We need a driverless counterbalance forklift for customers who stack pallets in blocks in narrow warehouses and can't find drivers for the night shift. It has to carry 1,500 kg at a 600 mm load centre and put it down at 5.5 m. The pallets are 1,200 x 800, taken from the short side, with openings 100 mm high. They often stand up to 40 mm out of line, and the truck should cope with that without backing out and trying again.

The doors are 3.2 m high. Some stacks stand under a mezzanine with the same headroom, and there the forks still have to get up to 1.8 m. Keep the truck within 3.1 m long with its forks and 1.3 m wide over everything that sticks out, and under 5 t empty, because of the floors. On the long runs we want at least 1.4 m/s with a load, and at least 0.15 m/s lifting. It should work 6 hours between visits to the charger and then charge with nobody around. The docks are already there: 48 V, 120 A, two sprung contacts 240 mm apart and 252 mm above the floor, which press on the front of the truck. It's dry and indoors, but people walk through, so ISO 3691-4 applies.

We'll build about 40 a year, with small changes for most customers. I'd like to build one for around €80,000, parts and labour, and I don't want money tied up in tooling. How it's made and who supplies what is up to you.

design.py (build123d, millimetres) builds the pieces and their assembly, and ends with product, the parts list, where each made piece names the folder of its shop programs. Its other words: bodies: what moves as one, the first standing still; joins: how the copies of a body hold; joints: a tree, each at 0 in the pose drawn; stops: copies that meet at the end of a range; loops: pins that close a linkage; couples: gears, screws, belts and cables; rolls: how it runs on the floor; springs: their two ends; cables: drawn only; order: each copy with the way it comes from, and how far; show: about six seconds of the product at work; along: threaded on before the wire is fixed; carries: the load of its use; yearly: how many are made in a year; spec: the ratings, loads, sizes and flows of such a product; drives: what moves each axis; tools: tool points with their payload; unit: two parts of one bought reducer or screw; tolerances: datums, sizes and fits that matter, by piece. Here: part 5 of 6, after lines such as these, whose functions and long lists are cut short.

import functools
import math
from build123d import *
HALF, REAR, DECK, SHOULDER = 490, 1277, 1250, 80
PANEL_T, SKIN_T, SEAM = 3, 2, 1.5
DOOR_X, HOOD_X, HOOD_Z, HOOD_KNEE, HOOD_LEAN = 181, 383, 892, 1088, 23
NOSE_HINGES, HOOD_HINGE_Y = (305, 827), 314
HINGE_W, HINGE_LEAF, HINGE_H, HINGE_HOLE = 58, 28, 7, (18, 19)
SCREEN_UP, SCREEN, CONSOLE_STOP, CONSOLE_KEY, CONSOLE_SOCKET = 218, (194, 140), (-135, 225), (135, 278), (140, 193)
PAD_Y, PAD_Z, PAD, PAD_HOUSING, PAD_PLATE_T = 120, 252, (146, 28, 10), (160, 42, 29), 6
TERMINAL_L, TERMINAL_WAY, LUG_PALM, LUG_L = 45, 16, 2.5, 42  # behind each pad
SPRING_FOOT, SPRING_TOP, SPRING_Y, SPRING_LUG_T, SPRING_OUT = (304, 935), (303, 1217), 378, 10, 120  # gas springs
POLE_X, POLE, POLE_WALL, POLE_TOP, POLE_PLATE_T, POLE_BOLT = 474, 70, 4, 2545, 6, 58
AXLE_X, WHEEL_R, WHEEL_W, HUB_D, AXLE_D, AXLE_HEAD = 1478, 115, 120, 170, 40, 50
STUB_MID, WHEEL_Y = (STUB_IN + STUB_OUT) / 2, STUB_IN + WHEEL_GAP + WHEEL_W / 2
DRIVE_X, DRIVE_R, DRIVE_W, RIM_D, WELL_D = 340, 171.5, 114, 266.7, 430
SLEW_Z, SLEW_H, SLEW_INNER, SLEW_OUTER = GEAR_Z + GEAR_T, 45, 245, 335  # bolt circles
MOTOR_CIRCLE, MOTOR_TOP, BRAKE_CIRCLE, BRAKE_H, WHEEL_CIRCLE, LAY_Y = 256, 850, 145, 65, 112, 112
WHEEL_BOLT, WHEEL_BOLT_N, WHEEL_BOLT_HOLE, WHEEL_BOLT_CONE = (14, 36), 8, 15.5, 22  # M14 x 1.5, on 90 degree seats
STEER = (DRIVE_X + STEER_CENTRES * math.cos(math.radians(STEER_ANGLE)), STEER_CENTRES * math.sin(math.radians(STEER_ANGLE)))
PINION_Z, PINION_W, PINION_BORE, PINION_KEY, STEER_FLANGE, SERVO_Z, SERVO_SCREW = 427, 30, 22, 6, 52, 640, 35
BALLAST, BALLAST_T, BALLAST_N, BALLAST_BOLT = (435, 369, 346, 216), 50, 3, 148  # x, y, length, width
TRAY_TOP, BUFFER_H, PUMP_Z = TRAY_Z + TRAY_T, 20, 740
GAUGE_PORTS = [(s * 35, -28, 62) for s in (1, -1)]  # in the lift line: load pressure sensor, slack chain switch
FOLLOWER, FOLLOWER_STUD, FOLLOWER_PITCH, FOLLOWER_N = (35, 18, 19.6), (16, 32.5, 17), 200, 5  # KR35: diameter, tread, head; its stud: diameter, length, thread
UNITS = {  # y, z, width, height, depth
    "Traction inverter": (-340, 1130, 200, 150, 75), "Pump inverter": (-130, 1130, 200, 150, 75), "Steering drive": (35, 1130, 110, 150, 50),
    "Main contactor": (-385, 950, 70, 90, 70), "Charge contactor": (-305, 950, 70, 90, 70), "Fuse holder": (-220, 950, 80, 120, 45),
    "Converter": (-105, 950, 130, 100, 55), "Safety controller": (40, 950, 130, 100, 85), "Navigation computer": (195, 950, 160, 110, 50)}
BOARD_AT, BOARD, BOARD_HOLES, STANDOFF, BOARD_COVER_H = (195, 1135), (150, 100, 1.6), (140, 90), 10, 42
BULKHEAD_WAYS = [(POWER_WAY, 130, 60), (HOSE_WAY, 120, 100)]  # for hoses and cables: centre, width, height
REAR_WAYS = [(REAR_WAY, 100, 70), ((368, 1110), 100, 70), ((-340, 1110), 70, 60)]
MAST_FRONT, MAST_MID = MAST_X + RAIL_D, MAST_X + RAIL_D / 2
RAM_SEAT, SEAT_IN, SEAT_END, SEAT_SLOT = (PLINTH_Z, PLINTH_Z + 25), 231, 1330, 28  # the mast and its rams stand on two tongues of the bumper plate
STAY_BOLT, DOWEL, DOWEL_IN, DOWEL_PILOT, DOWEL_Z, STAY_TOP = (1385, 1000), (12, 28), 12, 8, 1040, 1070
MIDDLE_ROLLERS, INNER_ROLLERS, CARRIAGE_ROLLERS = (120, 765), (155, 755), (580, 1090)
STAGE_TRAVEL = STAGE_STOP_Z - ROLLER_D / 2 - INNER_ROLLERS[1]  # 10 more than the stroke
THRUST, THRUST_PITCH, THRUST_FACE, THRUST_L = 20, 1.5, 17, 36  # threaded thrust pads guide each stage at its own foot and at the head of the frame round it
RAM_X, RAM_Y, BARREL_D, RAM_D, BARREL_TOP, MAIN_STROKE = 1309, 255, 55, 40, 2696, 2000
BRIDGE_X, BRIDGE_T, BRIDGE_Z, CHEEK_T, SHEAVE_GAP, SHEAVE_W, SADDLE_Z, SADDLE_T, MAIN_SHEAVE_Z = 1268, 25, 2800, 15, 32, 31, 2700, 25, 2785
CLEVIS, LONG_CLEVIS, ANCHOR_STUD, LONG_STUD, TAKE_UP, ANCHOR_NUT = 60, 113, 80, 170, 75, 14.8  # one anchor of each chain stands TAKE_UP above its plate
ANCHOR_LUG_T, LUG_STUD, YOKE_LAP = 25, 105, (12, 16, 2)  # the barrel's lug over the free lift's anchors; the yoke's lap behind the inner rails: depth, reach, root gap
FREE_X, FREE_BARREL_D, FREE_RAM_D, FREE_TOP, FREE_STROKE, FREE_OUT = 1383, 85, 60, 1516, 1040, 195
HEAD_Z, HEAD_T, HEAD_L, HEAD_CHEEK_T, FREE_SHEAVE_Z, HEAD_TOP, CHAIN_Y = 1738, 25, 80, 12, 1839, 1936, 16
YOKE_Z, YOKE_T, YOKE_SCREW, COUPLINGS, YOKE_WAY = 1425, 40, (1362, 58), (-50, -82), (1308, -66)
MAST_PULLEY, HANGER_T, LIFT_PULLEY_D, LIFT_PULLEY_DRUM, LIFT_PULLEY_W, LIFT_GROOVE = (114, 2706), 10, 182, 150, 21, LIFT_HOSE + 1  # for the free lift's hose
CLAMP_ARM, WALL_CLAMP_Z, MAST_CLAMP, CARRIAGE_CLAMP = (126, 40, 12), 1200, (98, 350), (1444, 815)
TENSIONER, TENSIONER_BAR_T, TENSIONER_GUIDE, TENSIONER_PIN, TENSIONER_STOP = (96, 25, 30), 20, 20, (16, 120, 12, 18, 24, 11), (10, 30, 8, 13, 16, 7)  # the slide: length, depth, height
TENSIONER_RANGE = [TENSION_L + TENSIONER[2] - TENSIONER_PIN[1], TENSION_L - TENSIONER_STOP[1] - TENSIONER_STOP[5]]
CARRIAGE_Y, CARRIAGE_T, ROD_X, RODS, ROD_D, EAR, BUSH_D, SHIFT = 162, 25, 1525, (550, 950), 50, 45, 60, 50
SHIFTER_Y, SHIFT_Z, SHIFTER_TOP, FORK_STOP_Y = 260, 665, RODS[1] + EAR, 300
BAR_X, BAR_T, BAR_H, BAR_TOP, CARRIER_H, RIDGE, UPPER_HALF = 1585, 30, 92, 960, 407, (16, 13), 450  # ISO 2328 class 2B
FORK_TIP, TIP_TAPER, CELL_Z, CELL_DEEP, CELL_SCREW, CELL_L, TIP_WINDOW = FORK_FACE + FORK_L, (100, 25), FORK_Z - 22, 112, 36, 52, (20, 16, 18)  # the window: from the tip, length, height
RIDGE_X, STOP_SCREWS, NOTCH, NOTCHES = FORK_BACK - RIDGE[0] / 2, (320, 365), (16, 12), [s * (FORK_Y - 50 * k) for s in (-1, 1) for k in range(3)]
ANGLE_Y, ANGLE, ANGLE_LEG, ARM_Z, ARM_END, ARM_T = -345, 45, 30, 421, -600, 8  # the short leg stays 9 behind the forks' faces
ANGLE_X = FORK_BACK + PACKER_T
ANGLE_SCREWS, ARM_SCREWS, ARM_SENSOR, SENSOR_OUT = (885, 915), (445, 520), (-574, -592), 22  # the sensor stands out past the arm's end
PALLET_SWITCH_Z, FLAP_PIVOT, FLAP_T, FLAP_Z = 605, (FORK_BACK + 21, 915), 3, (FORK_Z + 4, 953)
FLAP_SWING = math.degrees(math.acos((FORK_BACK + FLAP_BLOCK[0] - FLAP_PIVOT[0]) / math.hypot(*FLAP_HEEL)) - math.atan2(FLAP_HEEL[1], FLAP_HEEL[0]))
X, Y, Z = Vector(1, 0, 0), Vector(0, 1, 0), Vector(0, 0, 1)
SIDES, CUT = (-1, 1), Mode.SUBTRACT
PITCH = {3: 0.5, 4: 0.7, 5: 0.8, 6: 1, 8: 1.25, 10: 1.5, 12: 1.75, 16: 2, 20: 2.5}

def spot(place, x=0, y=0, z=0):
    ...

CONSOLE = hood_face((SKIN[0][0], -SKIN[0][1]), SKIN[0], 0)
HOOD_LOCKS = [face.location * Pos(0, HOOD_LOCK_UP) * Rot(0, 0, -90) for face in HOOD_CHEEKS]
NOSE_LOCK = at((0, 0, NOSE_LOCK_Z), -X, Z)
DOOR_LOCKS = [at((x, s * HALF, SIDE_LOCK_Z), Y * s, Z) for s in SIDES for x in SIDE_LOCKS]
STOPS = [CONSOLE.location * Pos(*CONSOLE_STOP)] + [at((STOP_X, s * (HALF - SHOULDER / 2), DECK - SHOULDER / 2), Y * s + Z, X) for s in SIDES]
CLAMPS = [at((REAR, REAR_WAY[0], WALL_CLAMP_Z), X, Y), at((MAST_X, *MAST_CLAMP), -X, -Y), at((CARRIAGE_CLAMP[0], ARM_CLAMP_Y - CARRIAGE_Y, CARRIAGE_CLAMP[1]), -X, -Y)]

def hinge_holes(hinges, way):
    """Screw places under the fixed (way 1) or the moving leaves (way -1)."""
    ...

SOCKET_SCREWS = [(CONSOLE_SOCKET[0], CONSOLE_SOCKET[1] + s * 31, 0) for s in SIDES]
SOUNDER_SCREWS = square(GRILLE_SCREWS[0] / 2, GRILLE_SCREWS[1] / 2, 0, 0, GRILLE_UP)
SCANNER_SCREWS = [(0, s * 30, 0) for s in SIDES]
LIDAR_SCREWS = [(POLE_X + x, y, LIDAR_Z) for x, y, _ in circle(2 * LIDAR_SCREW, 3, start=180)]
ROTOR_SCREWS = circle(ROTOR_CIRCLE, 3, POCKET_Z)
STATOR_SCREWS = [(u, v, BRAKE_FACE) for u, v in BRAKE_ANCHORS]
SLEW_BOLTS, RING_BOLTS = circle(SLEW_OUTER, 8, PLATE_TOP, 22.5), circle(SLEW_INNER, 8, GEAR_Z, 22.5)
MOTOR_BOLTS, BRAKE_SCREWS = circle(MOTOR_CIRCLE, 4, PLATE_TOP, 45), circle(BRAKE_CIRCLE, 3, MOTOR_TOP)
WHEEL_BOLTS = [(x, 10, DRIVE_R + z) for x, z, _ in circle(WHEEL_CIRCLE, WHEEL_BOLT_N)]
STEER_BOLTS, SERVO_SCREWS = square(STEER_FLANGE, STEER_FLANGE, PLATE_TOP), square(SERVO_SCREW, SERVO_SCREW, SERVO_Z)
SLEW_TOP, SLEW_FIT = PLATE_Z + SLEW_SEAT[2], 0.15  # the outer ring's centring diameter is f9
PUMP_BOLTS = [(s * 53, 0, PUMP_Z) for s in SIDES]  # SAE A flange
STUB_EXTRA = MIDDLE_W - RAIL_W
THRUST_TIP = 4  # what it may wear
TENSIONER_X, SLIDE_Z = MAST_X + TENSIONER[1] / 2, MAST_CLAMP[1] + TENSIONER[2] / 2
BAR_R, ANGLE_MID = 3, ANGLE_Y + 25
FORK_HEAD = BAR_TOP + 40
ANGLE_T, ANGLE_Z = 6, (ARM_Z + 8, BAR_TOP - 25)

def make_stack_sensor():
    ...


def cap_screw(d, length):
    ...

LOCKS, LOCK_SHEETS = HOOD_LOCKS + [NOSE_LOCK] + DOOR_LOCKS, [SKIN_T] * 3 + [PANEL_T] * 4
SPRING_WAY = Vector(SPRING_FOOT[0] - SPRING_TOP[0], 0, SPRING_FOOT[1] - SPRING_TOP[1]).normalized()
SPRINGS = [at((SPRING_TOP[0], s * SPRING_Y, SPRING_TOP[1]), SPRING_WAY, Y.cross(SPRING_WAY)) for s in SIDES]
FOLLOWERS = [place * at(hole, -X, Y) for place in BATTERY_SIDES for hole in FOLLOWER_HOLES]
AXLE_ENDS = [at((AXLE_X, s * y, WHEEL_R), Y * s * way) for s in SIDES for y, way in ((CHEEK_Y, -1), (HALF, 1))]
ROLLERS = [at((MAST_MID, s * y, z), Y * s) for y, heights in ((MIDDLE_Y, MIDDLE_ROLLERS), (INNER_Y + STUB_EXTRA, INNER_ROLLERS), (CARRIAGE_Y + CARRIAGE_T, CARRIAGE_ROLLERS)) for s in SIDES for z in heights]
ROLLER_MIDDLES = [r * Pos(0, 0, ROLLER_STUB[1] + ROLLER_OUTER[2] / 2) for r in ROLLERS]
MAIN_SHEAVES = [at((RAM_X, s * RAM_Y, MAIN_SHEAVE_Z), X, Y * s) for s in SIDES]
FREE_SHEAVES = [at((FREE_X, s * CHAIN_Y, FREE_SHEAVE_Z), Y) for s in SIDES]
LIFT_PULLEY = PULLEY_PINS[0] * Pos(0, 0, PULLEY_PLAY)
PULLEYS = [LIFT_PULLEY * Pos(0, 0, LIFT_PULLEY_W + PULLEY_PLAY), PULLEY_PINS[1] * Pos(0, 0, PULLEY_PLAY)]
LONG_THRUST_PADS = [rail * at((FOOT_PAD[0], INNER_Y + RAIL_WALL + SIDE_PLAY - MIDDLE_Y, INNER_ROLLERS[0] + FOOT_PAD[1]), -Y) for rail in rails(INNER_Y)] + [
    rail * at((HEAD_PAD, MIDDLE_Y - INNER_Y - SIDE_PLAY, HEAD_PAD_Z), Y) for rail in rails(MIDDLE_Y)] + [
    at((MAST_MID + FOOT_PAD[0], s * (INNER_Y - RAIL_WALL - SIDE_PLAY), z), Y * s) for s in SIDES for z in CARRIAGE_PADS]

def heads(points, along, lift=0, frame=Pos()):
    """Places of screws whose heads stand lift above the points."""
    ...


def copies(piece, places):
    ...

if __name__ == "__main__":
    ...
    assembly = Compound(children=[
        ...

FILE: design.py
        *copies(cap_screw(6, 12), heads([(ANGLE_X, ANGLE_MID, z) for z in ARM_SCREWS], X, ANGLE_T)),  # Sensor arm screw
        make_stack_sensor(),  # Stack height sensor-1
        *copies(cap_screw(4, 25), heads([(ANGLE_X, y, ARM_Z + 17) for y in ARM_SENSOR], X, 18)),  # Stack sensor screw
    ])


# ---------------------------------------------------------------- the product
BLUE, RED, BLACK, GREY, ZINC, CHROME = "#2f3f58 paint", "#f2140c paint", "black plastic", "dark grey paint", "zinc steel", "chrome"
S235, S355, DC01, POM = "mild steel S235", "structural steel S355", "steel DC01", "acetal (POM)"


def made(material, finish, *names):
    return {name: {"folder": name.lower().replace(" ", "_"), "material": material, "finish": finish} for name in names}


def bought(what, material, finish, grams, *threads):
    return {"bought": what, "material": material, "finish": finish, "grams": grams, **({"threads": sum(threads, [])} if threads else {})}


def thread(d, points, along, length, male=False, pitch=None):
    return [{"male": male, "d": d, "pitch": pitch or PITCH[d], "from": list(Vector(p)), "to": list(Vector(p) + along * length)} for p in points]


def n(name, *numbers):
    """Names of copies: n("Fork", 1, 2), or n("Fork") for the only one."""
    return [f"{name}-{k}" for k in numbers or (1,)]


def upto(name, last, first=1):
    return n(name, *range(first, last + 1))


def ones(*names):
    return [f"{name}-1" for name in names]


def joined(how, first, *others):
    return [[first, other, how] for group in others for other in ([group] if isinstance(group, str) else group)]


def put(names, way=None, travel=60, **more):
    return {"put": [names] if isinstance(names, str) else names, **({"from": list(way), "travel": travel} if way else {}), **more}


def group(name, *steps):
    return {"group": name, "steps": list(steps)}


def both(name, travel=60, each=1, way=1):
    """Steps for copies that come from the near and from the far side."""
    return [put(upto(name, each * k, each * (k - 1) + 1), Y * s * way, travel) for k, s in zip((1, 2), SIDES)]


def joint(name, kind, on, point, axis, limits=None, **more):
    return {"name": name, "type": kind, "on": on, "moves": name, "at": list(Vector(point)), "axis": list(axis), **({"range": limits} if limits else {}), **more}


def out(place):
    return spot(place, z=1) - spot(place)


ORIGIN, PAIRS = [(0, 0, 0)], list(zip((1, 2), SIDES, ("near", "far")))
WHEEL_GEARBOX = "spur and bevel wheel gearbox 24:1, 2,500 kg wheel load, with taper roller bearings and lip seal"
TRACTION = "induction motor 48 V 7 kW, 30 N m, peak 70 N m, 2,700 rpm at most, with two-channel safety encoder and temperature sensor"
PLANETARY, SERVO = "planetary gearbox 40:1, size 90", "servo motor 48 V 1 kW, 3.2 N m, peak 8 N m, 3,000 rpm, with absolute safety encoder"
SLEWING, BRAKE = "four-point slewing ring bearing 200 x 370 x 51, sealed, with centring seats", "spring-applied brake, size 14, set to 25 N m, 24 V 50 W"
MAIN_CYLINDER = "hydraulic ram cylinder, bore 40, stroke 2000, 200 bar, with stay lug and hose-burst valve"
FREE_CYLINDER = "hydraulic ram cylinder, bore 60, stroke 1040, 200 bar, with chain anchor lug and hose-burst valve"
SHIFT_UNIT = "hydraulic cylinder 40/22 x 100, 200 bar, double-acting, with position encoder"
ROLLER = "mast guide roller bearing 35 x 99.4 x 20, full complement, sealed, static rating 60 kN, in graded diameters"
BATTERY_ROLLER, LOCK, HINGE = "cam follower needle bearing KR35-PP, 35 x 18, M16 x 1.5", "quarter-turn lock 22 x 18, cam 48", "surface hinge 58 x 56, 180 degrees"
STOP, KEY_UNIT = "emergency stop button 22 mm, 30 mm head, yellow collar, 2 NC", "panel key switch 22 mm, one-piece, 2 positions, 1 NO"
SCREEN_UNIT, GAS = "touch panel 7 inch, 24 V 8 W", "gas spring 8/18, stroke 130, 250 N, eyes"
CORNER, REAR_UNIT = "safety laser scanner 270 degrees, 24 V 5 W", "flat safety laser scanner 275 degrees, 24 V 4 W"
LIDAR_UNIT, LAMP_UNIT, ANTENNA = "navigation lidar 360 degrees, 24 V 10 W, Ethernet", "blue LED spot lamp 24 V 10 W", "WLAN puck antenna, M16 stud"
BALL, NEEDLES = "ball bearing 6308-2RS C3, 40 x 90 x 23", "sealed needle roller bearing NA6905UU C3, 25 x 42 x 31"
SPHERICAL = "sealed spherical roller bearing BS2-2208-2RS, 40 x 80 x 28"
WHEEL_BRAKE = "spring-applied multi-disc load wheel brake 160 N m, 24 V 45 W, with two-channel speed sensor"
FORK = "forged fork arm ISO 2330, 100 x 45 x 1150, class 2B hooks, 1,000 kg at 600 mm, with sensor bore and cable groove on the "
LOAD_TYRE = "antistatic Vulkollan polyurethane press-on tyre 230 x 120 x 170 for 2,500 kg at 6 km/h, on a steel band"
DRIVE_TYRE = "antistatic polyurethane press-on tyre 343 x 114 x 266.7, on a steel band"
GROMMETS = [f"{word} grommet" for word in ("Power", "Hose", "Mast", "Far", "Near")]
STEEL, IRON, ALU, NYLON = "steel C45", "cast iron", "aluminium A380", "PA6"
FASTENERS = {
    "ISO4017 M5x40": ["Lidar plate screw"], "ISO4017 M6x12": ["Lid screw", "Lamp bolt"], "ISO4017 M6x20": ["Pole earth screw"], "ISO4017 M8x12": ["Rail bolt", "Cable lug bolt"], "ISO4017 M8x20": ["Scanner bracket bolt", "Pad plate bolt"], "ISO4017 M8x25": ["Pinion bolt", "Scraper bolt"],
    "ISO4017 M10x20": ["Pole bolt"], "ISO4017 M10x50": ["Yoke bolt"], "ISO4017 M12x45": ["Drive plate bolt", "Slewing bolt", "Cylinder bolt", "Piston bolt"],
    "ISO4017 M20x40": ["Mast bolt"], "ISO4017 M20x200": ["Ballast bolt"],
    "ISO4762 M3x6": ["Controller screw"], "ISO4762 M4x25": ["Stack sensor screw"], "ISO4762 M4x35": ["Fan screw"], "ISO4762 M5x10": ["Encoder screw"], "ISO4762 M5x12": ["Unit screw"],
    "ISO4762 M5x16": ["Scanner screw", "Shifter sensor screw", "Mast switch screw"], "ISO4762 M6x12": ["Sensor arm screw"], "ISO4762 M6x16": ["Rear scanner screw"],
    "ISO4762 M6x20": ["Steering motor screw", "Pad screw"], "ISO4762 M6x25": ["Pad housing screw"], "ISO4762 M6x40": ["Plug screw"],
    "ISO4762 M8x16": ["Pump motor screw", "Heat plate screw", "Tank screw"], "ISO4762 M8x30": ["Steering gearbox screw", "Sensor post screw"], "ISO4762 M8x60": ["Fork stop screw"],
    "ISO4762 M8x70": ["Valve block screw"], "ISO4762 M8x80": ["Brake screw"], "ISO4762 M10x30": ["Pump screw", "Restraint screw", "Shift cylinder screw"], "ISO4762 M10x35": ["Traction motor screw", "Stage stop screw"],
    "ISO4762 M10x40": ["Pulley screw"], "ISO4762 M10x60": ["Carriage stop screw", "Mast pulley screw"], "ISO10642 M8x25": ["Brake stator screw"], "ISO10642 M8x90": ["Brake rotor screw"], "ISO4762 M12x45": ["Ram screw"], "ISO4762 M12x75": ["Ring gear screw"],
    "ISO7380 M4x8": ["Socket screw", "Lamp plate screw"], "ISO7380 M4x10": ["Sounder screw"], "ISO7380 M5x8": ["Duct screw"], "ISO7380 M5x12": ["Lidar screw"], "ISO7380 M6x8": ["Door leaf screw"], "ISO7380 M6x12": ["Hood leaf screw"],
    "ISO7380 M6x16": ["Hinge screw"], "ISO7380 M6x30": ["Hose clamp screw"], "ISO7380 M8x16": ["Plinth screw"], "ISO7380 M10x25": ["Axle screw"],
    "ISO4026 M4x8": ["Fork tip set screw"], "ISO4026 M6x20": ["Head set screw"], "ISO4026 M8x20": ["Main pin set screw"], "ISO4026 M10x20": ["Rod set screw"], "ISO4026 M12x50": ["Fork locking screw"],
    "ISO4032 M5": ["Levelling lock nut"], "ISO4035 M5": ["Levelling nut"], "ISO4032 M6": ["Pole earth nut"], "ISO4032 M16": ["Anchor nut"], "ISO7089 M8": ["Keeper washer"]}
PATCH = " with nylon locking patch"  # on every screw of the truck; the anchor nuts lock each other

PIECES = {
    **made(S235, BLUE, "Bumper", "Plinth", "Floor plate", "Front deck", "Rear deck", "Front lid", "Rear lid", "Near side panel", "Far side panel", "Door jamb", "Door lintel", "Near stub cover", "Far stub cover",
           "Ballast plate", "Unit tray", "Battery slide", "Battery restraint", "Lock rail", "Rail lug", "Spring lug", "Door catch", "Hood catch", "Pole", "Pole foot", "Pole gusset", "Pole cap", "Lidar plate",
           "Cable duct", "Wire arm", "Fork stop", "Scanner bracket", "Plinth guard", "Hinge post", "Clamp arm", "Post packer", "Tensioner bar", "Hose guard", "Coupling guard", "Flap block", "Pallet flap"),
    **made(S355, BLUE, "Bulkhead", "Rear wall", "Deck frame", "Drive wall", "Stub plate", "Mast cheek", "Far mast cheek", "Mast stay", "Drive plate", "Outer mast foot", "Outer mast rail", "Rail rib", "Mast tie",
           "Top tie", "Tie gusset", "Lower mast pad", "Upper mast pad", "Middle mast foot", "Middle mast rail", "Mast bridge", "Sheave cheek", "Ram saddle", "Inner mast foot", "Inner mast rail",
           "Inner top tie", "Cylinder yoke", "Carriage plate", "Chain beam", "Carriage tie", "Shifter plate", "Backrest post", "Backrest bar", "Upper fork bar",
           "Lower fork bar", "Lifting bar", "Sensor post", "Sensor arm", "Ram bracket", "Chain guard", "Carriage stop", "Stage stop", "Pulley hanger"),
    **made("galvanised steel DX51D", ZINC, "Lower mast shim", "Upper mast shim"),
    **made(S355, "#14161c paint", "Head base", "Head cheek", "Head strap"),
    **made(S235, RED, "Side door", "Door hook", "Pad plate", "Hood lug", "Hood doubler"),
    **made(DC01, RED, "Nose door", "Nose sill", "Hood front", "Hood top", "Recess liner"),
    **made(S355, "blackened steel", "Load wheel hub", "Drive wheel hub", "Bearing spacer"),
    **made(S355, "steel", "Roller stub", "Long roller stub"),
    **made(STEEL, ZINC, "Main sheave", "Free lift sheave", "Mast pulley pin", "Pulley pin"),
    **made(STEEL, "blackened steel", "Load axle"),
    **made("alloy steel 42CrMo4", "blackened steel", "Ring gear", "Steering pinion"),
    **made("hardened shaft steel", "steel", "Main sheave pin", "Free lift sheave pin", "Shift rod"),
    **made("phosphor bronze", "bronze", "Shift bush", "Tensioner slide"),
    **made("spring steel", "blackened steel", "Tensioner spring"),
    **made("copper", "copper", "Charging pad"),
    **made(POM, "white plastic", "Pad housing"),
    **made(POM, BLACK, "Hose pulley", "Lift hose pulley", "Wheel scraper"),
    **made("PP", "#5c5c26 plastic", "Pad base"),
    **made("aluminium 5052-H32", "aluminium", "Heat plate", "Controller cover"),
    **made("stainless steel 304", "stainless steel", "Lamp plate", "Lamp bracket", "Flap spring"),
    **made("FR4", "green plastic", "Controller board"),
    **{name: {"bought": size + PATCH * ("x" in size), "finish": ZINC} for size, names in FASTENERS.items() for name in names},
    **{name: bought(f"self-adhesive rubber grommet strip, round {width} x {height}", "rubber EPDM", "black rubber", round((width + height) / 12))
       for name, (_, width, height) in zip(GROMMETS, BULKHEAD_WAYS + REAR_WAYS)},
    "Recessed grip": bought("snap-in recessed grip 92 x 34", NYLON, BLACK, 15),
    "Load tyre": bought(LOAD_TYRE, "TPU", "#8a6a2c plastic", 2300),
    "Load tyre band": bought(LOAD_TYRE, S235, "steel", 2580),
    "Drive tyre": bought(DRIVE_TYRE, "TPU", "#8a6a2c plastic", 4400),
    "Drive tyre band": bought(DRIVE_TYRE, S235, "steel", 3800),
    "Wheel bearing outer ring": bought(BALL, "bearing steel 100Cr6", "steel", 430),
    "Wheel bearing inner ring": bought(BALL, "bearing steel 100Cr6", "steel", 200),
    "Main bearing outer ring": bought(SPHERICAL, "bearing steel 100Cr6", "steel", 390),
    "Main bearing inner ring": bought(SPHERICAL, "bearing steel 100Cr6", "steel", 180),
    "Wheel brake stator": bought(WHEEL_BRAKE, S235, ZINC, 2900, thread(8, STATOR_SCREWS, Z, 16)),
    "Wheel brake rotor": bought(WHEEL_BRAKE, STEEL, "steel", 1900, thread(8, ROTOR_SCREWS, -Z, 16)),
    "Wheel bolt": bought("wheel bolt M14 x 1.5 x 32, 90 degree cone, 10.9", "alloy steel 42CrMo4", ZINC, 80, thread(WHEEL_BOLT[0], [(0, 0, -WHEEL_BOLT[1])], Z, 30, True, 1.5)),
    "Axle washer": bought("shaft end washer 10.5 x 32 x 5", STEEL, ZINC, 28),
    "Pinion washer": bought("shaft end washer 8.4 x 30 x 5", STEEL, ZINC, 25),
    "Slewing bearing outer ring": bought(SLEWING, "alloy steel 42CrMo4", "steel", 14500, thread(12, [(x, y, SLEW_TOP) for x, y, _ in SLEW_BOLTS], -Z, 30)),
    "Slewing bearing inner ring": bought(SLEWING, "alloy steel 42CrMo4", "steel", 12000),
    "Wheel gearbox housing": bought(WHEEL_GEARBOX, IRON, GREY, 46000, thread(12, RING_BOLTS, -Z, 22)),
    "Wheel gearbox input pinion": bought(WHEEL_GEARBOX, "case-hardening steel 16MnCr5", "steel", 1000),
    "Wheel gearbox lay shaft": bought(WHEEL_GEARBOX, "case-hardening steel 16MnCr5", "steel", 5000),
    "Wheel gearbox output": bought(WHEEL_GEARBOX, "case-hardening steel 16MnCr5", "steel", 8000, thread(WHEEL_BOLT[0], WHEEL_BOLTS, Y, 17.9, False, 1.5)),
    "Traction motor stator": bought(TRACTION, ALU, "aluminium", 42000, thread(8, BRAKE_SCREWS, -Z, 20)),
    "Traction motor rotor": bought(TRACTION, STEEL, "steel", 16000),
    "Brake magnet": bought(BRAKE, S235, "black paint", 6500),
    "Brake disc": bought(BRAKE, STEEL, "steel", 700),
    "Steering gearbox housing": bought(PLANETARY, STEEL, "black paint", 3400, thread(6, SERVO_SCREWS, -Z, 14)),
    "Steering gearbox output": bought(PLANETARY, STEEL, "steel", 1300, thread(8, [(0, 0, PINION_Z + 1)], Z, 21)),
    "Steering gearbox input": bought(PLANETARY, STEEL, "steel", 350),
    "Steering motor stator": bought(SERVO, ALU, "black paint", 2800),
    "Steering motor rotor": bought(SERVO, STEEL, "steel", 1100),
    "Steering zero switch": bought("inductive switch M18, 24 V", "brass C360", CHROME, 45, thread(18, ORIGIN, -Z, 40, True, 1)),
    "Docking sensor": bought("photoelectric sensor M18, 24 V", "brass C360", GREY, 50, thread(18, ORIGIN, -Z, 50, True, 1)),
    "Sensor nut": bought("lock nut M18 x 1", "brass C360", CHROME, 9, thread(18, ORIGIN, -Z, 5, False, 1)),
    "Fork photocell": bought("photoelectric sensor, smooth barrel 12, 24 V", "brass C360", CHROME, 20),
    "Oil tank": bought("hydraulic tank 20 l with return filter and breather, filled", S235, GREY, 27000),
    "Pump mount": bought("rubber buffer 30 x 20, M8 stud and nut", "rubber NR", "black rubber", 35, thread(8, ORIGIN, -Z, 10, True), thread(8, [(0, 0, BUFFER_H)], -Z, 10)),
    "Pump motor": bought("induction pump motor 48 V 7 kW, with encoder", ALU, "aluminium", 38000, thread(10, PUMP_BOLTS, -Z, 22)),
    "Gear pump": bought("gear pump 8 cm3, 250 bar, SAE A flange", ALU, "aluminium", 3200),
    "Valve block": bought("valve block with 200 bar relief, check valves, manual lowering and four proportional valves 24 V 18 W", "aluminium 6061-T6", "aluminium", 4200,
                          thread(14, GAUGE_PORTS, -Z, 15, False, 1.5)),
    "Load pressure sensor": bought("two-channel pressure sensor 250 bar, M14 x 1.5, 24 V", "stainless steel 304", "stainless steel", 110, thread(14, ORIGIN, -Z, 12, True, 1.5)),
    "Slack chain switch": bought("safety pressure switch, opens below 14 bar, for 250 bar, M14 x 1.5, 24 V", "stainless steel 304", "stainless steel", 110, thread(14, ORIGIN, -Z, 12, True, 1.5)),
    "Battery roller stud": bought(BATTERY_ROLLER, "bearing steel 100Cr6", "steel", 105, thread(16, [(0, 0, -FOLLOWER_STUD[1])], Z, FOLLOWER_STUD[2], True, 1.5)),
    "Battery roller ring": bought(BATTERY_ROLLER, "bearing steel 100Cr6", "steel", 75),
    "Battery roller nut": {"bought": "ISO4035 M16x1.5", "finish": ZINC},
    "Battery": bought("lithium iron phosphate traction battery 48 V 560 Ah in a ballasted steel tray, with BMS: cell protection, thermistors, fuse and cut-off contactor", S235, GREY, 975000),
    "Battery plug": bought("battery connector 320 A for 70 mm2, keyed plug and socket, with four pilot contacts and handle", "PC", "grey plastic", 700),
    "Traction inverter": bought("AC motor inverter 48 V 350 A, CAN, safe torque off, pre-charged through its key input", ALU, GREY, 2600),
    "Pump inverter": bought("AC motor inverter 48 V 350 A, CAN, safe torque off, pre-charged through its key input", ALU, GREY, 2600),
    "Steering drive": bought("servo drive 48 V 70 A, CAN, safe torque off, pre-charged through its key input", ALU, GREY, 900),
    "Main contactor": bought("contactor 400 A with mirror contact, 24 V coil", "PBT-GF30 V0", BLACK, 650),
    "Charge contactor": bought("two-pole contactor 150 A with mirror contact, 24 V coil", "PBT-GF30 V0", BLACK, 650),
    "Fuse holder": bought("fuse holder with 300 A, 150 A, 50 A and 15 A fuses and minus bar", "PBT-GF30 V0", BLACK, 450),
    "Converter": bought("DC-DC converter 48 V to 24 V 400 W, short-circuit proof, with remote on input", ALU, "aluminium", 800),
    "Safety controller": bought("two-channel safety controller 24 V 6 W with speed monitor and relay outputs", "PC-ABS V0", "yellow plastic", 600),
    "Navigation computer": bought("fanless computer 24 V 25 W with WLAN, CAN and Ethernet switch", ALU, "black paint", 1100),
    "Board standoff": bought("hexagon standoff M3 x 10, male and female", "brass C360", "brass", 2, thread(3, ORIGIN, -Z, 6, True), thread(3, [(0, 0, STANDOFF)], -Z, 7)),
    "Fan": bought("axial fan 120 x 120 x 25, 24 V 4 W", "PBT-GF30", BLACK, 160),
    "Finger guard": bought("wire finger guard, size 120", S235, ZINC, 45),
    "Corner safety scanner": bought(CORNER, ALU, "black paint", 750, thread(5, SCANNER_SCREWS, -Z, 12)),
    "Corner scanner window": bought(CORNER, "PC", "#3c3c42 plastic", 150),
    "Rear safety scanner": bought(REAR_UNIT, ALU, "black paint", 570),
    "Rear scanner window": bought(REAR_UNIT, "PC", "#3c3c42 plastic", 100),
    "Pad terminal": bought("hexagon standoff M8 x 45, male and female", "brass C360", "brass", 54, thread(8, ORIGIN, Z, PAD[2], True), thread(8, [(0, 0, -TERMINAL_L)], Z, 14)),
    "Cable lug": bought("crimp cable lug 35 mm2, M8, DIN 46235", "copper", "tin", 28),
    "Light band": bought("flexible LED strip 24 V 9 W, 15 x 3, self-adhesive", "silicone", "white plastic", 80),
    "Side light strip": bought("flexible LED strip 24 V 1.5 W, 15 x 3, self-adhesive", "silicone", "white plastic", 15),
    "Gas spring tube": bought(GAS, S235, "black paint", 140),
    "Gas spring rod": bought(GAS, STEEL, CHROME, 95),
    **{name: bought(f"shoulder screw {d} x {length}, M{m}, ISO 7379, 12.9," + PATCH, "alloy steel 42CrMo4", "blackened steel", grams, thread(m, ORIGIN, -Z, deep, True)) for name, d, length, m, deep, grams in (
        ("Gas spring pin", 8, 10, 6, 11, 11), ("Cylinder stay pin", 8, 10, 6, 11, 11), ("Flap pin", 8, 10, 6, 11, 11),
        ("Tensioner guide", *TENSIONER_PIN[:4], 240), ("Tensioner stop", *TENSIONER_STOP[:4], 33), ("Hose keeper", 10, 50, 8, 13, 45))},
    "Pulley washer": bought("large washer ISO 7093 M10, 30 x 2.5", S235, ZINC, 12),
    "Mast washer": bought("thick washer DIN 7349 21 x 44 x 8", STEEL, ZINC, 74),
    "Mast dowel": bought("hardened dowel pin 12 m6 x 28 with M6 puller thread and air flat, steel, ISO 8735", "hardened steel, 60 HRC", "ground steel", 22, thread(6, [(0, 0, DOWEL[1])], -Z, 12)),
    "Hinge fixed leaf": bought(HINGE, "zinc", "white paint", 85),
    "Hinge moving leaf": bought(HINGE, "zinc", "white paint", 70, thread(6, hinge_holes([Pos()], -1), Z, HINGE_H - 0.5)),
    "Lock housing": bought(LOCK, "zinc", "white paint", 40, thread(22, ORIGIN, -Z, 17, True, 1.5)),
    "Lock insert": bought(LOCK, "zinc", "#d8d8d8 paint", 22),
    "Lock cam": bought(LOCK, S235, ZINC, 28),
    "Lock nut": bought(LOCK, S235, ZINC, 10, thread(22, ORIGIN, -Z, 5, False, 1.5)),
    "Emergency stop body": bought(STOP, NYLON, "yellow plastic", 14, thread(22, ORIGIN, -Z, 13, True, 1.5)),
    "Emergency stop button": bought(STOP, NYLON, "red plastic", 9),
    "Emergency stop collar": bought(STOP, NYLON, "yellow plastic", 8),
    "Emergency stop nut": bought(STOP, NYLON, "grey plastic", 3, thread(22, ORIGIN, -Z, 5, False, 1.5)),
    "Emergency stop contacts": bought(STOP, NYLON, "grey plastic", 28),
    "Key switch": bought(KEY_UNIT, "zinc", CHROME, 60, thread(22, ORIGIN, -Z, 13, True, 1.5)),
    "Key switch nut": bought(KEY_UNIT, NYLON, "grey plastic", 3, thread(22, ORIGIN, -Z, 5, False, 1.5)),
    "Touch screen": bought(SCREEN_UNIT, "PC-ABS V0", "#3a3a3a plastic", 620),
    "Touch screen glass": bought(SCREEN_UNIT, "glass", "white plastic", 40),
    "Touch screen clamp": bought("mounting clip frame for a 7 inch touch screen", "PC-ABS V0", BLACK, 50),
    "Pendant socket": bought("rectangular connector, bulkhead housing with 10-pole insert", ALU, "aluminium", 110, thread(4, [(0, y - CONSOLE_SOCKET[1], 0) for _, y, _ in SOCKET_SCREWS], Z, 7)),
    "Sounder": bought("warning loudspeaker 24 V 5 W", "ABS", BLACK, 220, thread(4, [(x, y, -SKIN_T) for x, y, _ in SOUNDER_SCREWS], -Z, 12)),
    "Antenna": bought(ANTENNA, "ASA", "#6a6668 plastic", 120, thread(16, ORIGIN, -Z, 24, True, 1.5)),
    "Antenna nut": bought(ANTENNA, "brass C360", CHROME, 8, thread(16, ORIGIN, -Z, 5, False, 1.5)),
    "Lidar base": bought(LIDAR_UNIT, ALU, "#5fe0b4 paint", 350, thread(5, [(x - POLE_X, y, 0) for x, y, _ in LIDAR_SCREWS], Z, 10)),
    "Lidar body": bought(LIDAR_UNIT, "ABS", BLACK, 330),
    "Lidar window": bought(LIDAR_UNIT, "acrylic", "#c81438 plastic", 100),

    "Lidar cap": bought(LIDAR_UNIT, "ABS", BLACK, 20),
    "Spot lamp": bought(LAMP_UNIT, ALU, "#707074 paint", 480, thread(6, [(0, -16, 0)], Y, 32)),
    "Spot lamp lens": bought(LAMP_UNIT, "PC", "#1a14b4 plastic", 15),
    "Lamp cable gland": bought("cable gland M12 x 1.5 for 3 to 6 mm", NYLON, BLACK, 4, thread(12, ORIGIN, -Z, 8, True, 1.5)),
    "Wire end": bought("end fitting with M4 stud, swaged on the measuring wire", "stainless steel 304", "stainless steel", 5, thread(4, ORIGIN, Z, 8, True)),
    "Grease nipple": bought("grease nipple M6, DIN 71412 A, straight", ZINC, ZINC, 3.1, thread(6, ORIGIN, -Z, 5.5, True)),
    "Hose clamp": bought("four-line hose clamp, rubber-lined halves with crush sleeves", "PP", BLACK, 70),
    "Yoke shim": bought("laminated shim washer 10.5 x 24 x 2", "spring steel", "steel", 6),
    "Anchor shim": bought("laminated shim washer 17 x 28 x 2", "spring steel", "steel", 6),
    "Height encoder": bought("draw-wire absolute safety encoder 7 m with wire-break monitor, 24 V, CAN", ALU, "aluminium", 1100),
    "Mast switch": bought("inductive safety switch 40 x 40, head turned sideways, range 15, 24 V", "PBT-GF30", BLACK, 130),
    "Main cylinder barrel": bought(MAIN_CYLINDER, S355, BLUE, 16700, thread(12, [(0, 0, RAM_SEAT[1])], Z, 25)),
    "Main cylinder ram": bought(MAIN_CYLINDER, STEEL, CHROME, 25000, thread(12, [(0, 0, SADDLE_Z)], -Z, 25)),
    "Free lift barrel": bought(FREE_CYLINDER, S355, BLUE, 27600),
    "Free lift ram": bought(FREE_CYLINDER, STEEL, CHROME, 28500, thread(12, [(0, 0, HEAD_Z)], -Z, 25)),
    "Shift cylinder barrel": bought(SHIFT_UNIT, S355, "black paint", 2000),
    "Shift cylinder piston": bought(SHIFT_UNIT, STEEL, CHROME, 800, thread(12, [(0, 0, SHIFTER_Y - CARRIAGE_Y)], -Z, 24)),
    "Sheave bearing outer ring": bought(NEEDLES, "bearing steel 100Cr6", "steel", 110),
    "Sheave bearing inner ring": bought(NEEDLES, "bearing steel 100Cr6", "steel", 50),
    "Mast roller outer ring": bought(ROLLER, "bearing steel 100Cr6", "steel", 740),
    "Mast roller inner ring": bought(ROLLER, "bearing steel 100Cr6", "steel", 240),
    "Roller circlip": {**bought("shaft circlip DIN 471 35 x 1.5, groove 33 x 1.6", "spring steel", "blackened steel", 4), "flexible": True},
    **{name: bought(f"mast thrust plug M20 x 1.5 x {length}, with bronze face," + PATCH, "phosphor bronze", "blackened steel", round(2.3 * length), thread(THRUST, [(0, 0, -length)], Z, length - THRUST_TIP, True, THRUST_PITCH))
       for name, length in (("Thrust pad", THRUST_L), ("Long thrust pad", THRUST_L + STUB_EXTRA))},
    "Hose coupling": bought("hydraulic quick coupling G1/4, M16 bulkhead thread", STEEL, ZINC, 380, thread(16, ORIGIN, Z, YOKE_T, True, 1.5)),
    "Chain anchor": bought("leaf chain anchor BL534, M16", "alloy steel 42CrMo4", ZINC, 300, thread(16, ORIGIN, -Z, ANCHOR_STUD, True)),
    "Adjusting chain anchor": bought("leaf chain anchor BL534, M16 x 170", "alloy steel 42CrMo4", "blackened steel", 440, thread(16, ORIGIN, -Z, LONG_STUD, True)),
    "Long chain anchor": bought("leaf chain anchor BL534, M16, long", "alloy steel 42CrMo4", ZINC, 510, thread(16, ORIGIN, -Z, LUG_STUD, True)),
    **{name: bought(FORK + hand, "alloy steel 42CrMo4", BLUE, 63000, thread(12, [(RIDGE_X, 0, FORK_HEAD)], -Z, FORK_HEAD - BAR_TOP), thread(4, [(FORK_TIP - CELL_SCREW, 0, CELL_Z + 6)], Z, 10))
       for name, hand in (("Fork", "left"), ("Far fork", "right"))},
    "Junction box": bought("CAN input module 24 V, six M12 ports", "PBT-GF30", BLACK, 240),
    "Pallet switch": bought("inductive switch 40 x 40, range 15, 24 V", "PBT-GF30", BLACK, 130),
    "Stack height sensor": bought("laser distance sensor 24 V", "ABS", "white plastic", 45)}


ROLLER_STUBS = upto("Roller stub", 4) + upto("Long roller stub", 4) + upto("Roller stub", 8, 5)
CHEEKS, FORK_NAMES = ones("Mast cheek", "Far mast cheek"), ones("Fork", "Far fork")
ANCHOR_NAMES = upto("Adjusting chain anchor", 4) + upto("Chain anchor", 2) + upto("Long chain anchor", 2)


def rollers(first):
    return ROLLER_STUBS[first - 1:first + 3] + [copy for name in ("Mast roller inner ring", "Roller circlip") for copy in upto(name, first + 3, first)]


def anchors(first):
    return ANCHOR_NAMES[first - 1:first + 1] + n("Anchor nut", first, first + 1, first + 8, first + 9) + n("Anchor nut", first + 16, first + 17) * (first < 5)


def clamp(k):
    return n("Hose clamp", k) + n("Hose clamp screw", 2 * k - 1, 2 * k)


DOOR_LOCK_NAMES = [f"{word} door {end} lock" for _, _, word in PAIRS for end in ("front", "rear")]
BODIES = {
    "chassis": ["Bumper-1"],  # with the two side doors, which tilt out and lift off their hooks once unlocked
    "steering": ones("Slewing bearing inner ring", "Ring gear", "Wheel gearbox housing") + upto("Ring gear screw", 8),
    "drive wheel": ones("Wheel gearbox output", "Drive wheel hub", "Drive tyre", "Drive tyre band") + upto("Wheel bolt", WHEEL_BOLT_N),
    "lay shaft": ones("Wheel gearbox lay shaft"),
    "traction rotor": ones("Traction motor rotor", "Wheel gearbox input pinion", "Brake disc"),
    "steering pinion": ones("Steering pinion", "Steering gearbox output", "Pinion washer", "Pinion bolt"),
    "steering rotor": ones("Steering motor rotor", "Steering gearbox input"),
    **{f"{word} load wheel": [f"{name}-{k}" for name in ("Load tyre", "Load tyre band", "Load wheel hub", "Wheel bearing outer ring", "Main bearing outer ring", "Wheel brake rotor")] + upto("Brake rotor screw", 3 * k, 3 * k - 2)
       for k, _, word in PAIRS},
    "main lift": ones("Middle mast foot", "Mast bridge", "Pulley hanger", "Hose guard", "Mast pulley pin", "Mast pulley screw", "Pulley washer") + rollers(1) + n("Long thrust pad", 3, 4) + upto("Stage stop screw", 4) + [
        copy for name in ("Middle mast rail", "Stage stop", "Thrust pad", "Sheave cheek", "Ram saddle", "Chain guard", "Ram screw", "Main cylinder ram", "Main sheave pin", "Main pin set screw", "Sheave bearing inner ring") for copy in upto(name, 2)],
    "inner mast": ones("Inner mast foot", "Inner top tie", "Cylinder yoke", "Coupling guard", "Free lift barrel", "Tensioner bar", "Tensioner stop") + rollers(5) + anchors(5) + anchors(7) + upto("Carriage stop screw", 4) + [
        copy for name in ("Inner mast rail", "Long thrust pad", "Carriage stop", "Yoke bolt", "Yoke shim", "Anchor shim", "Hose coupling", "Tensioner guide", "Tensioner spring") for copy in upto(name, 2)],
    "hose tensioner": ["Tensioner slide-1"] + clamp(2),
    "free lift": ones("Free lift ram", "Head base", "Head strap", "Free lift sheave pin", "Hose keeper") + upto("Head cheek", 2) + upto("Head set screw", 2) + n("Sheave bearing inner ring", 3, 4) + ["Cylinder bolt-3", "Pulley washer-2"] + ones("Pulley pin", "Pulley screw", "Keeper washer"),
    "carriage": ones("Chain beam", "Carriage tie", "Wire arm", "Wire end", "Shift cylinder barrel", "Clamp arm") + upto("Carriage plate", 2) + upto("Long thrust pad", 8, 5) + upto("Shift bush", 4) + upto("Grease nipple", 4) + clamp(3) + upto("Shift cylinder screw", 2) + rollers(9) + anchors(3),
    "side shift": ones("Shift cylinder piston", "Piston bolt", "Backrest bar", "Upper fork bar", "Lower fork bar", "Junction box", "Pallet switch", "Flap block", "Flap spring", "Post packer", "Sensor post", "Sensor arm", "Stack height sensor") + FORK_NAMES + [
        copy for name in ("Shift rod", "Shifter plate", "Backrest post", "Flap pin", "Fork locking screw", "Fork photocell", "Fork tip set screw", "Fork stop", "Sensor post screw", "Sensor arm screw", "Stack sensor screw") for copy in upto(name, 2)] + [
        copy for name in ("Rod set screw", "Shifter sensor screw", "Fork stop screw") for copy in upto(name, 4)],
    **{f"{word} main sheave": n("Main sheave", k) + n("Sheave bearing outer ring", k) for k, _, word in PAIRS},
    **{f"{word} free lift sheave": n("Free lift sheave", k) + n("Sheave bearing outer ring", k + 2) for k, _, word in PAIRS},
    **{f"mast roller {k}": n("Mast roller outer ring", k) for k in range(1, len(ROLLERS) + 1)},
    **{f"battery roller {k}": n("Battery roller ring", k) for k in range(1, len(FOLLOWERS) + 1)},
    "pallet flap": ["Pallet flap-1"],
    "lift hose pulley": ["Lift hose pulley-1"],
    "mast hose pulley": ["Hose pulley-1"],
    "head hose pulley": ["Hose pulley-2"],
    "hood": ones("Hood front", "Hood top", "Hood doubler", "Emergency stop body", "Emergency stop button", "Emergency stop collar", "Emergency stop nut", "Emergency stop contacts", "Key switch", "Key switch nut",
                 "Touch screen", "Touch screen glass", "Touch screen clamp", "Pendant socket", "Sounder") + upto("Sounder screw", 4) + upto("Hood leaf screw", 4) + [
        copy for name in ("Hood lug", "Hinge moving leaf", "Lock housing", "Lock nut", "Gas spring pin", "Socket screw") for copy in upto(name, 2)],
    "nose door": ["Nose door-1", "Nose sill-1", "Lock housing-3", "Lock nut-3"] + n("Hinge moving leaf", 3, 4) + upto("Door leaf screw", 4),
    **{name: n("Lock insert", k) + n("Lock cam", k) for k, name in enumerate(("near hood lock", "far hood lock", "nose door lock", *DOOR_LOCK_NAMES), 1)},
    **{f"{word} gas spring {part}": n(f"Gas spring {part}", k) for k, _, word in PAIRS for part in ("rod", "tube")}}

JOINTS = [
    joint("steering", "hinge", "chassis", (DRIVE_X, 0, SLEW_Z + 24), Z, [-180, 180]),
    joint("drive wheel", "hinge", "steering", (DRIVE_X, 50, DRIVE_R), Y),
    joint("lay shaft", "hinge", "steering", (DRIVE_X, LAY_Y, 320), Z),
    joint("traction rotor", "hinge", "chassis", (DRIVE_X, 0, 570), Z),
    joint("steering pinion", "hinge", "chassis", (*STEER, 500), Z),
    joint("steering rotor", "hinge", "chassis", (*STEER, SERVO_Z + 12), Z),
    *[joint(f"{word} load wheel", "hinge", "chassis", (AXLE_X, s * WHEEL_Y, WHEEL_R), Y) for _, s, word in PAIRS],
    joint("main lift", "slide", "chassis", (MAST_MID, 0, sum(MIDDLE_ROLLERS) / 2), Z, [0, MAIN_STROKE]),
    joint("inner mast", "slide", "main lift", (MAST_MID, 0, sum(INNER_ROLLERS) / 2), Z, [0, STAGE_TRAVEL]),
    joint("hose tensioner", "slide", "inner mast", (TENSIONER_X, *MAST_CLAMP), Z, TENSIONER_RANGE, holds_by="load"),
    joint("free lift", "slide", "inner mast", (FREE_X, 0, FREE_TOP), Z, [-FREE_OUT, FREE_STROKE - FREE_OUT]),
    joint("carriage", "slide", "inner mast", (MAST_MID, 0, sum(CARRIAGE_ROLLERS) / 2), Z, [-2 * FREE_OUT, 2 * (FREE_STROKE - FREE_OUT)]),
    joint("side shift", "slide", "carriage", (ROD_X, 0, SHIFT_Z), Y, [-SHIFT, SHIFT]),
    joint("pallet flap", "hinge", "side shift", (FLAP_PIVOT[0], 0, FLAP_PIVOT[1]), Y, [0, FLAP_SWING]),
    *[joint(f"battery roller {k}", "hinge", "chassis", spot(place, z=FOLLOWER[2] / 2), X) for k, place in enumerate(FOLLOWERS, 1)],
    *[joint(f"{word} main sheave", "hinge", "main lift", spot(MAIN_SHEAVES[k - 1]), X) for k, _, word in PAIRS],
    *[joint(f"{word} free lift sheave", "hinge", "free lift", spot(FREE_SHEAVES[k - 1]), Y) for k, _, word in PAIRS],
    *[joint(f"mast roller {k + 1}", "hinge", ("main lift", "inner mast", "carriage")[k // 4], spot(place), Y) for k, place in enumerate(ROLLER_MIDDLES)],
    joint("lift hose pulley", "hinge", "main lift", spot(LIFT_PULLEY, z=LIFT_PULLEY_W / 2), X),
    joint("mast hose pulley", "hinge", "main lift", spot(PULLEYS[0], z=15), X),
    joint("head hose pulley", "hinge", "free lift", spot(PULLEYS[1], z=15), Y),
    joint("hood", "hinge", "chassis", (HOOD_X, 0, DECK + HINGE_H), Y, [0, 87], after={"near hood lock": 90, "far hood lock": 90}, holds_by=ones("Gas spring tube", "Gas spring rod")),  # by the gas springs' push, not their friction
    joint("nose door", "hinge", "chassis", (DOOR_X, -HALF - HINGE_H, sum(NOSE_HINGES) / 2), Z, [0, 170], after={"nose door lock": 90}, holds_by="hand"),
    *[joint(f"{word} hood lock", "hinge", "hood", spot(HOOD_LOCKS[k - 1]), out(HOOD_LOCKS[k - 1]), [0, 90], holds_by=[f"Lock insert-{k}", f"Lock housing-{k}"]) for k, _, word in PAIRS],
    joint("nose door lock", "hinge", "nose door", spot(NOSE_LOCK), -X, [0, 90], holds_by=["Lock insert-3", "Lock housing-3"]),
    *[joint(name, "hinge", "chassis", spot(place), out(place), [0, 90], holds_by=[f"Lock insert-{k}", f"Lock housing-{k}"]) for k, (name, place) in enumerate(zip(DOOR_LOCK_NAMES, DOOR_LOCKS), 4)],
    *[joint(f"{word} gas spring rod", "hinge", "chassis", (SPRING_FOOT[0], s * SPRING_Y, SPRING_FOOT[1]), Y) for _, s, word in PAIRS],
    *[joint(f"{word} gas spring tube", "slide", f"{word} gas spring rod", spot(SPRINGS[k - 1], z=150), -SPRING_WAY, [-10, SPRING_OUT]) for k, _, word in PAIRS]]

JOINS = [
    *joined("weld", "Plinth-1", "Bumper-1", "Floor plate-1"),
    *joined("weld", "Floor plate-1", ones("Bulkhead", "Rear wall", "Near side panel", "Far side panel"), upto("Drive wall", 2), upto("Battery slide", 2), CHEEKS, upto("Stub plate", 2)),
    *joined("weld", "Bulkhead-1", upto("Drive wall", 2), upto("Lifting bar", 2), ones("Deck frame", "Near side panel", "Far side panel")),
    *joined("weld", "Rear wall-1", CHEEKS, upto("Mast stay", 2), upto("Lifting bar", 2), ones("Deck frame", "Near side panel", "Far side panel")),
    *joined("weld", "Deck frame-1", ones("Front deck", "Rear deck", "Near side panel", "Far side panel"), upto("Lifting bar", 2)),
    *joined("weld", "Near side panel-1", "Hinge post-1"), *joined("weld", "Inner mast rail-2", "Tensioner bar-1"), *joined("weld", "Carriage plate-1", "Clamp arm-1"),
    *joined("weld", "Bumper-1", CHEEKS, upto("Stub plate", 2)),
    *joined("weld", "Lock rail-1", upto("Rail lug", 2), upto("Spring lug", 2), upto("Hood catch", 2), "Door catch-1"),
    *joined("weld", "Hood top-1", "Hood front-1", "Hood doubler-1"), *joined("weld", "Hood doubler-1", upto("Hood lug", 2)),
    *joined("weld", "Pole-1", "Pole foot-1", "Pole cap-1", upto("Pole gusset", 4)),
    *joined("weld", "Nose door-1", "Nose sill-1"), *joined("weld", "Pad plate-1", "Recess liner-1"), *joined("weld", "Lamp plate-1", "Lamp bracket-1"),
    *joined("weld", "Head base-1", upto("Head cheek", 2)), *joined("weld", "Head strap-1", upto("Head cheek", 2)),
    *joined("weld", "Mast tie-1", upto("Tie gusset", 4), "Cable duct-1"), *joined("weld", "Mast tie-2", upto("Tie gusset", 8, 5)), *joined("weld", "Top tie-1", n("Tie gusset", 9, 10)),
    *joined("weld", "Carriage plate-2", "Wire arm-1"), *joined("weld", "Upper fork bar-1", "Flap block-1"),
    *joined("weld", "Mast bridge-1", ones("Pulley hanger", "Hose guard")), *joined("weld", "Cylinder yoke-1", "Coupling guard-1"),
    *[join for k, _, word in PAIRS for join in [
        *joined("weld", f"{word.title()} stub cover-1", n("Stub plate", k), CHEEKS[k - 1]),
        *joined("weld", f"{word.title()} side panel-1", n("Door jamb", 2 * k - 1, 2 * k), n("Door lintel", k)),
        *joined("weld", f"Side door-{k}", n("Door hook", k)),
        *joined("weld", f"Outer mast rail-{k}", ones("Outer mast foot", "Top tie"), upto("Mast tie", 2), n("Rail rib", k), n("Ram bracket", k), n("Lower mast pad", k), n("Upper mast pad", k)),
        *joined("weld", f"Middle mast rail-{k}", "Middle mast foot-1", n("Sheave cheek", k), n("Roller stub", 2 * k - 1, 2 * k)),
        *joined("weld", f"Ram saddle-{k}", "Mast bridge-1", n("Sheave cheek", k)), *joined("weld", f"Chain guard-{k}", "Mast bridge-1", n("Sheave cheek", k)),
        *joined("press", f"Upper mast pad-{k}", n("Mast dowel", k)),
        *joined("weld", f"Inner mast rail-{k}", ones("Inner mast foot", "Inner top tie", "Cylinder yoke"), n("Long roller stub", 2 * k - 1, 2 * k)),
        *joined("weld", f"Carriage plate-{k}", ones("Chain beam", "Carriage tie"), n("Roller stub", 2 * k + 3, 2 * k + 4)),
        *joined("press", f"Carriage plate-{k}", n("Shift bush", 2 * k - 1, 2 * k)),
        *joined("weld", f"Shifter plate-{k}", ones("Upper fork bar", "Lower fork bar"), n("Backrest post", k)),
        *joined("weld", f"Backrest post-{k}", "Backrest bar-1"),
        *joined("press", f"Load wheel hub-{k}", n("Load tyre band", k), n("Wheel bearing outer ring", k), n("Main bearing outer ring", k)),
        *joined("glue", f"Load tyre band-{k}", n("Load tyre", k)),  # each tyre is cast onto its band, over a bonding coat
        *joined("press", f"Main sheave-{k}", n("Sheave bearing outer ring", k)),
        *joined("press", f"Free lift sheave-{k}", n("Sheave bearing outer ring", k + 2))]],
    *joined("press", "Drive wheel hub-1", "Drive tyre band-1"), *joined("glue", "Drive tyre band-1", "Drive tyre-1"),
    *joined("glue", "Touch screen-1", "Touch screen glass-1"), *joined("clamp", "Touch screen-1", "Touch screen clamp-1"),
    *[[f"Recessed grip-{k}", sheet, "snap"] for k, sheet in enumerate(("Front lid-1", "Rear lid-1", "Side door-1", "Side door-2"), 1)],
    *joined("glue", "Bulkhead-1", ones(*GROMMETS[:2])), *joined("glue", "Rear wall-1", ones(*GROMMETS[2:])),
    *joined("glue", "Light band-1", "Lock rail-1"), *[[f"Side light strip-{k}", f"{word.title()} side panel-1", "glue"] for k, _, word in PAIRS]]


def lock_steps(k, *onward):
    way = out(LOCKS[k - 1])
    return [put(n("Lock housing", k) + n("Lock insert", k), way, 40), put(n("Lock nut", k), path=[list(way * -21), *onward]), put(n("Lock cam", k), path=[list(way * -8), *onward])]


def stop_steps(k, *onward):
    way = out(STOPS[k - 1])
    return [put(n("Emergency stop collar", k), way, 20), put(n("Emergency stop body", k) + n("Emergency stop button", k), way, 40),
            *[put(n(name, k), path=[list(way * -25), *onward]) for name in ("Emergency stop nut", "Emergency stop contacts")]]


def roller_steps(first):
    parts = (["Mast roller outer ring", "Mast roller inner ring"], ["Roller circlip"])
    numbers = range(first, first + 4)
    return [put(ROLLER_STUBS[k - 1], out(ROLLERS[k - 1]), 30) for k in numbers] + [put([f"{name}-{k}" for name in names], out(ROLLERS[k - 1]), 30) for names in parts for k in numbers]


def pad_steps(name, places, *numbers):
    return [put(n(name, k), -out(places[k - 1]), 60) for k in numbers]


def anchor_steps(first):
    """An adjusting anchor gets its upper nut first."""
    into = [put(anchors(first)[:2], Z, 120)] if first > 4 else [step for k in (first, first + 1) for step in (
        group(f"anchor {k}", put(ANCHOR_NAMES[k - 1]), put(n("Anchor nut", k + 16), -Z, 120)), put(f"@anchor {k}", Z, 120))]
    return [*into, put(n("Anchor nut", first, first + 1), -Z, 60), put(n("Anchor nut", first + 8, first + 9), -Z, 45)]


def clamp_steps(k):
    way = out(CLAMPS[k - 1])
    return [put(n("Hose clamp", k), way, 30), put(n("Hose clamp screw", 2 * k - 1, 2 * k), way, 40)]


def sheave_group(name, k, ring, way):
    return group(f"{name} {k}", put(n(name, k)), put(n("Sheave bearing outer ring", ring) + n("Sheave bearing inner ring", ring), way, 40))


NORMAL = CONSOLE.z_dir
ORDER = [
    put("Bumper-1"), put("Plinth-1", Z), put("Floor plate-1", Z), put("Bulkhead-1", Z), put(upto("Drive wall", 2), Z), put(upto("Battery slide", 2), Z), put("Rear wall-1", Z),
    put(CHEEKS, X), put(upto("Mast stay", 2), X), put(ones("Near stub cover", "Far stub cover"), X), *both("Stub plate"), put(upto("Lifting bar", 2), Z), put("Deck frame-1", Z), put(ones("Front deck", "Rear deck"), Z),
    *[step for k, s, word in PAIRS for step in [
        group(f"{word} panel", put(f"{word.title()} side panel-1"), put(n("Door jamb", 2 * k - 1, 2 * k) + n("Door lintel", k) + ones("Hinge post") * (s < 0), Y * -s)), put(f"@{word} panel", Y * s, 130)]],
    put(ones(*GROMMETS[:2]), -X, 620), put(ones(*GROMMETS[2:]), path=[[-200, 0, 0], [0, 0, -300], [0, 1000, 0]]), put(upto("Wheel scraper", 2), -Z, 220), put(upto("Scraper bolt", 2), Z),
    *[step for k, s, word in PAIRS for step in [
        group(f"{word} load wheel", put(n("Load wheel hub", k)), put(n("Load tyre", k) + n("Load tyre band", k), Y, 130),
              put(n("Main bearing outer ring", k) + n("Main bearing inner ring", k), Y * -s, 90), put(n("Bearing spacer", k), Y * s, 110),
              put(n("Wheel bearing outer ring", k) + n("Wheel bearing inner ring", k), Y * s),
              put(n("Wheel brake stator", k) + n("Wheel brake rotor", k), Y * -s), put(upto("Brake rotor screw", 3 * k, 3 * k - 2), Y * s, 100)),
        put(f"@{word} load wheel", -Z, 220), put(n("Load axle", k), Y * s, 160), put(upto("Brake stator screw", 3 * k, 3 * k - 2), Y * -s),
        *[put(n(name, end), out(AXLE_ENDS[end - 1])) for end in (2 * k - 1, 2 * k) for name in ("Axle washer", "Axle screw")]]],
    *[put(n("Battery roller stud", k) + n("Battery roller ring", k), path=[list(out(place) * 40), [0, 0, 100], [0, -1000, 0]]) for k, place in enumerate(FOLLOWERS, 1)],
    *[put(upto("Battery roller nut", FOLLOWER_N * k, FOLLOWER_N * (k - 1) + 1), path=[[15 * s, 0, 0], [0, 0, 100], [-150 * s, 0, 0], [0, -1000, 0]]) for k, s, _ in PAIRS],
    put("Plinth guard-1", -X, 100), put(upto("Plinth screw", 2), -X, 100),
    *[put(n("Ballast plate", k, k + BALLAST_N), -X, 620) for k in range(1, BALLAST_N + 1)], put(upto("Unit tray", 2), -X, 620), put(upto("Ballast bolt", 4), Z, 200),
    group("drive wheel", put("Drive wheel hub-1"), put(ones("Drive tyre", "Drive tyre band"), Y, 125)),
    group("drive unit", put(ones("Wheel gearbox housing", "Wheel gearbox input pinion", "Wheel gearbox lay shaft", "Wheel gearbox output")), put("@drive wheel", -Y, 220), put(upto("Wheel bolt", WHEEL_BOLT_N), -Y, 90),
          put("Ring gear-1", Z), put(ones("Slewing bearing outer ring", "Slewing bearing inner ring"), Z), put(upto("Ring gear screw", 8), Z, 100), put("Drive plate-1", Z), put(upto("Slewing bolt", 8), Z),
          put(ones("Steering gearbox housing", "Steering gearbox output", "Steering gearbox input"), Z, 120), put("Steering pinion-1", -Z), put("Pinion washer-1", -Z), put("Pinion bolt-1", -Z),
          put(upto("Steering gearbox screw", 4), Z, 150), put(ones("Steering motor stator", "Steering motor rotor"), Z), put(upto("Steering motor screw", 4), Z),
          put(ones("Traction motor stator", "Traction motor rotor"), Z, 130), put(upto("Traction motor screw", 4), Z), put(ones("Brake magnet", "Brake disc"), Z), put(upto("Brake screw", 3), Z, 100)),
    put("Valve block-1", -X, 620), put(upto("Valve block screw", 2), -X, 620), put(ones("Load pressure sensor", "Slack chain switch"), -X),
    group("heat plate", put("Heat plate-1"), put(ones(*UNITS), -X), put(upto("Unit screw", 22), -X, 100), put(upto("Board standoff", 4), -X), put("Controller board-1", -X),
          put(upto("Controller screw", 4), -X), put("Controller cover-1", -X), put(n("Controller screw", 5, 6), -X)),
    put("@heat plate", -X, 620), put(upto("Heat plate screw", 4), -X, 620),
    put("Steering zero switch-1", Y, 70), put("Sensor nut-1", -Y), put("@drive unit", path=[[0, 0, 235], [-650, 0, 0]]), put(upto("Drive plate bolt", 8), Z),
    put("Oil tank-1", path=[[0, 0, 20], [-600, 0, 0]]), put(upto("Tank screw", 4), path=[[0, 0, 490], [-700, 0, 0]]), put(upto("Pump mount", 4), Z),
    group("pump", put("Pump motor-1"), put("Gear pump-1", Z), put(upto("Pump screw", 2), Z)), put("@pump", -X, 600), put(upto("Pump motor screw", 4), path=[[0, 0, 350], [-700, 0, 0]]),
    *[group(f"{word} scanner", put(n("Corner safety scanner", k) + n("Corner scanner window", k)), put(n("Scanner bracket", k), Z), put(n("Scanner screw", 2 * k - 1, 2 * k), Z)) for k, _, word in PAIRS],
    *[put(f"@{word} scanner", -X, 260) for _, _, word in PAIRS], put(upto("Scanner bracket bolt", 4), Z),
    group("charging pads", put("Pad plate-1"), put("Recess liner-1", -X), put("Pad base-1", -X), put(upto("Pad housing", 2), -X), put(upto("Pad housing screw", 4), X),
          put(upto("Charging pad", 2), -X), put(upto("Pad screw", 4), -X), put(upto("Pad terminal", 2), X), put(upto("Cable lug", 2), X), put(upto("Cable lug bolt", 2), X), put("Docking sensor-1", -X, 70), put("Sensor nut-2", X)),
    put("@charging pads", -X, 120), put(upto("Pad plate bolt", 2), -X),
    *[step for k, s, _ in PAIRS for step in stop_steps(k + 1, [0, 0, -300], [0, 250 * s, 0])], put(upto("Antenna", 2), Z), put(upto("Antenna nut", 2), -Z, 15),
    put(ones("Battery plug", "Fan"), X), put("Finger guard-1", X), put(upto("Plug screw", 2) + upto("Fan screw", 4), X), *clamp_steps(1),
    group("outer mast", put("Outer mast foot-1"), put(upto("Outer mast rail", 2), Z), put(upto("Mast tie", 2) + upto("Ram bracket", 2) + ["Top tie-1"], -X), *both("Rail rib"), *both("Lower mast pad"), *both("Upper mast pad"),
          put(upto("Tie gusset", 10), -X, 80), put("Cable duct-1", Y), put(upto("Duct screw", 2), -Y, 15), *anchor_steps(1)),
    group("shifter", put(upto("Shifter plate", 2)), put(ones("Upper fork bar", "Lower fork bar"), X), put("Flap block-1", X), put(upto("Backrest post", 2), Z), put("Backrest bar-1", X)),
    group("carriage", put(ones("Chain beam", "Carriage tie")), *both("Carriage plate"), put("Wire arm-1", Y), put("Clamp arm-1", -X), *clamp_steps(3), *roller_steps(9), *pad_steps("Long thrust pad", LONG_THRUST_PADS, 5, 6, 7, 8),
          *both("Shift bush", each=2), put(upto("Grease nipple", 4), Z, 20), *anchor_steps(3),
          put(ones("Shift cylinder barrel", "Shift cylinder piston"), path=[[0, -100, 0], [100, 0, 0]]), put(upto("Shift cylinder screw", 2), -Y),
          put("@shifter", X, 150), put(upto("Shift rod", 2), -Y, 620), put(upto("Rod set screw", 4), -X, 30), put("Piston bolt-1", Y)),
    *[sheave_group("Free lift sheave", k, k + 2, Y) for k in (1, 2)], *[sheave_group("Main sheave", k, k, X) for k in (1, 2)],
    group("sheave head", put("Head base-1"), put(upto("Head cheek", 2), Z), put("Head strap-1", Z)),
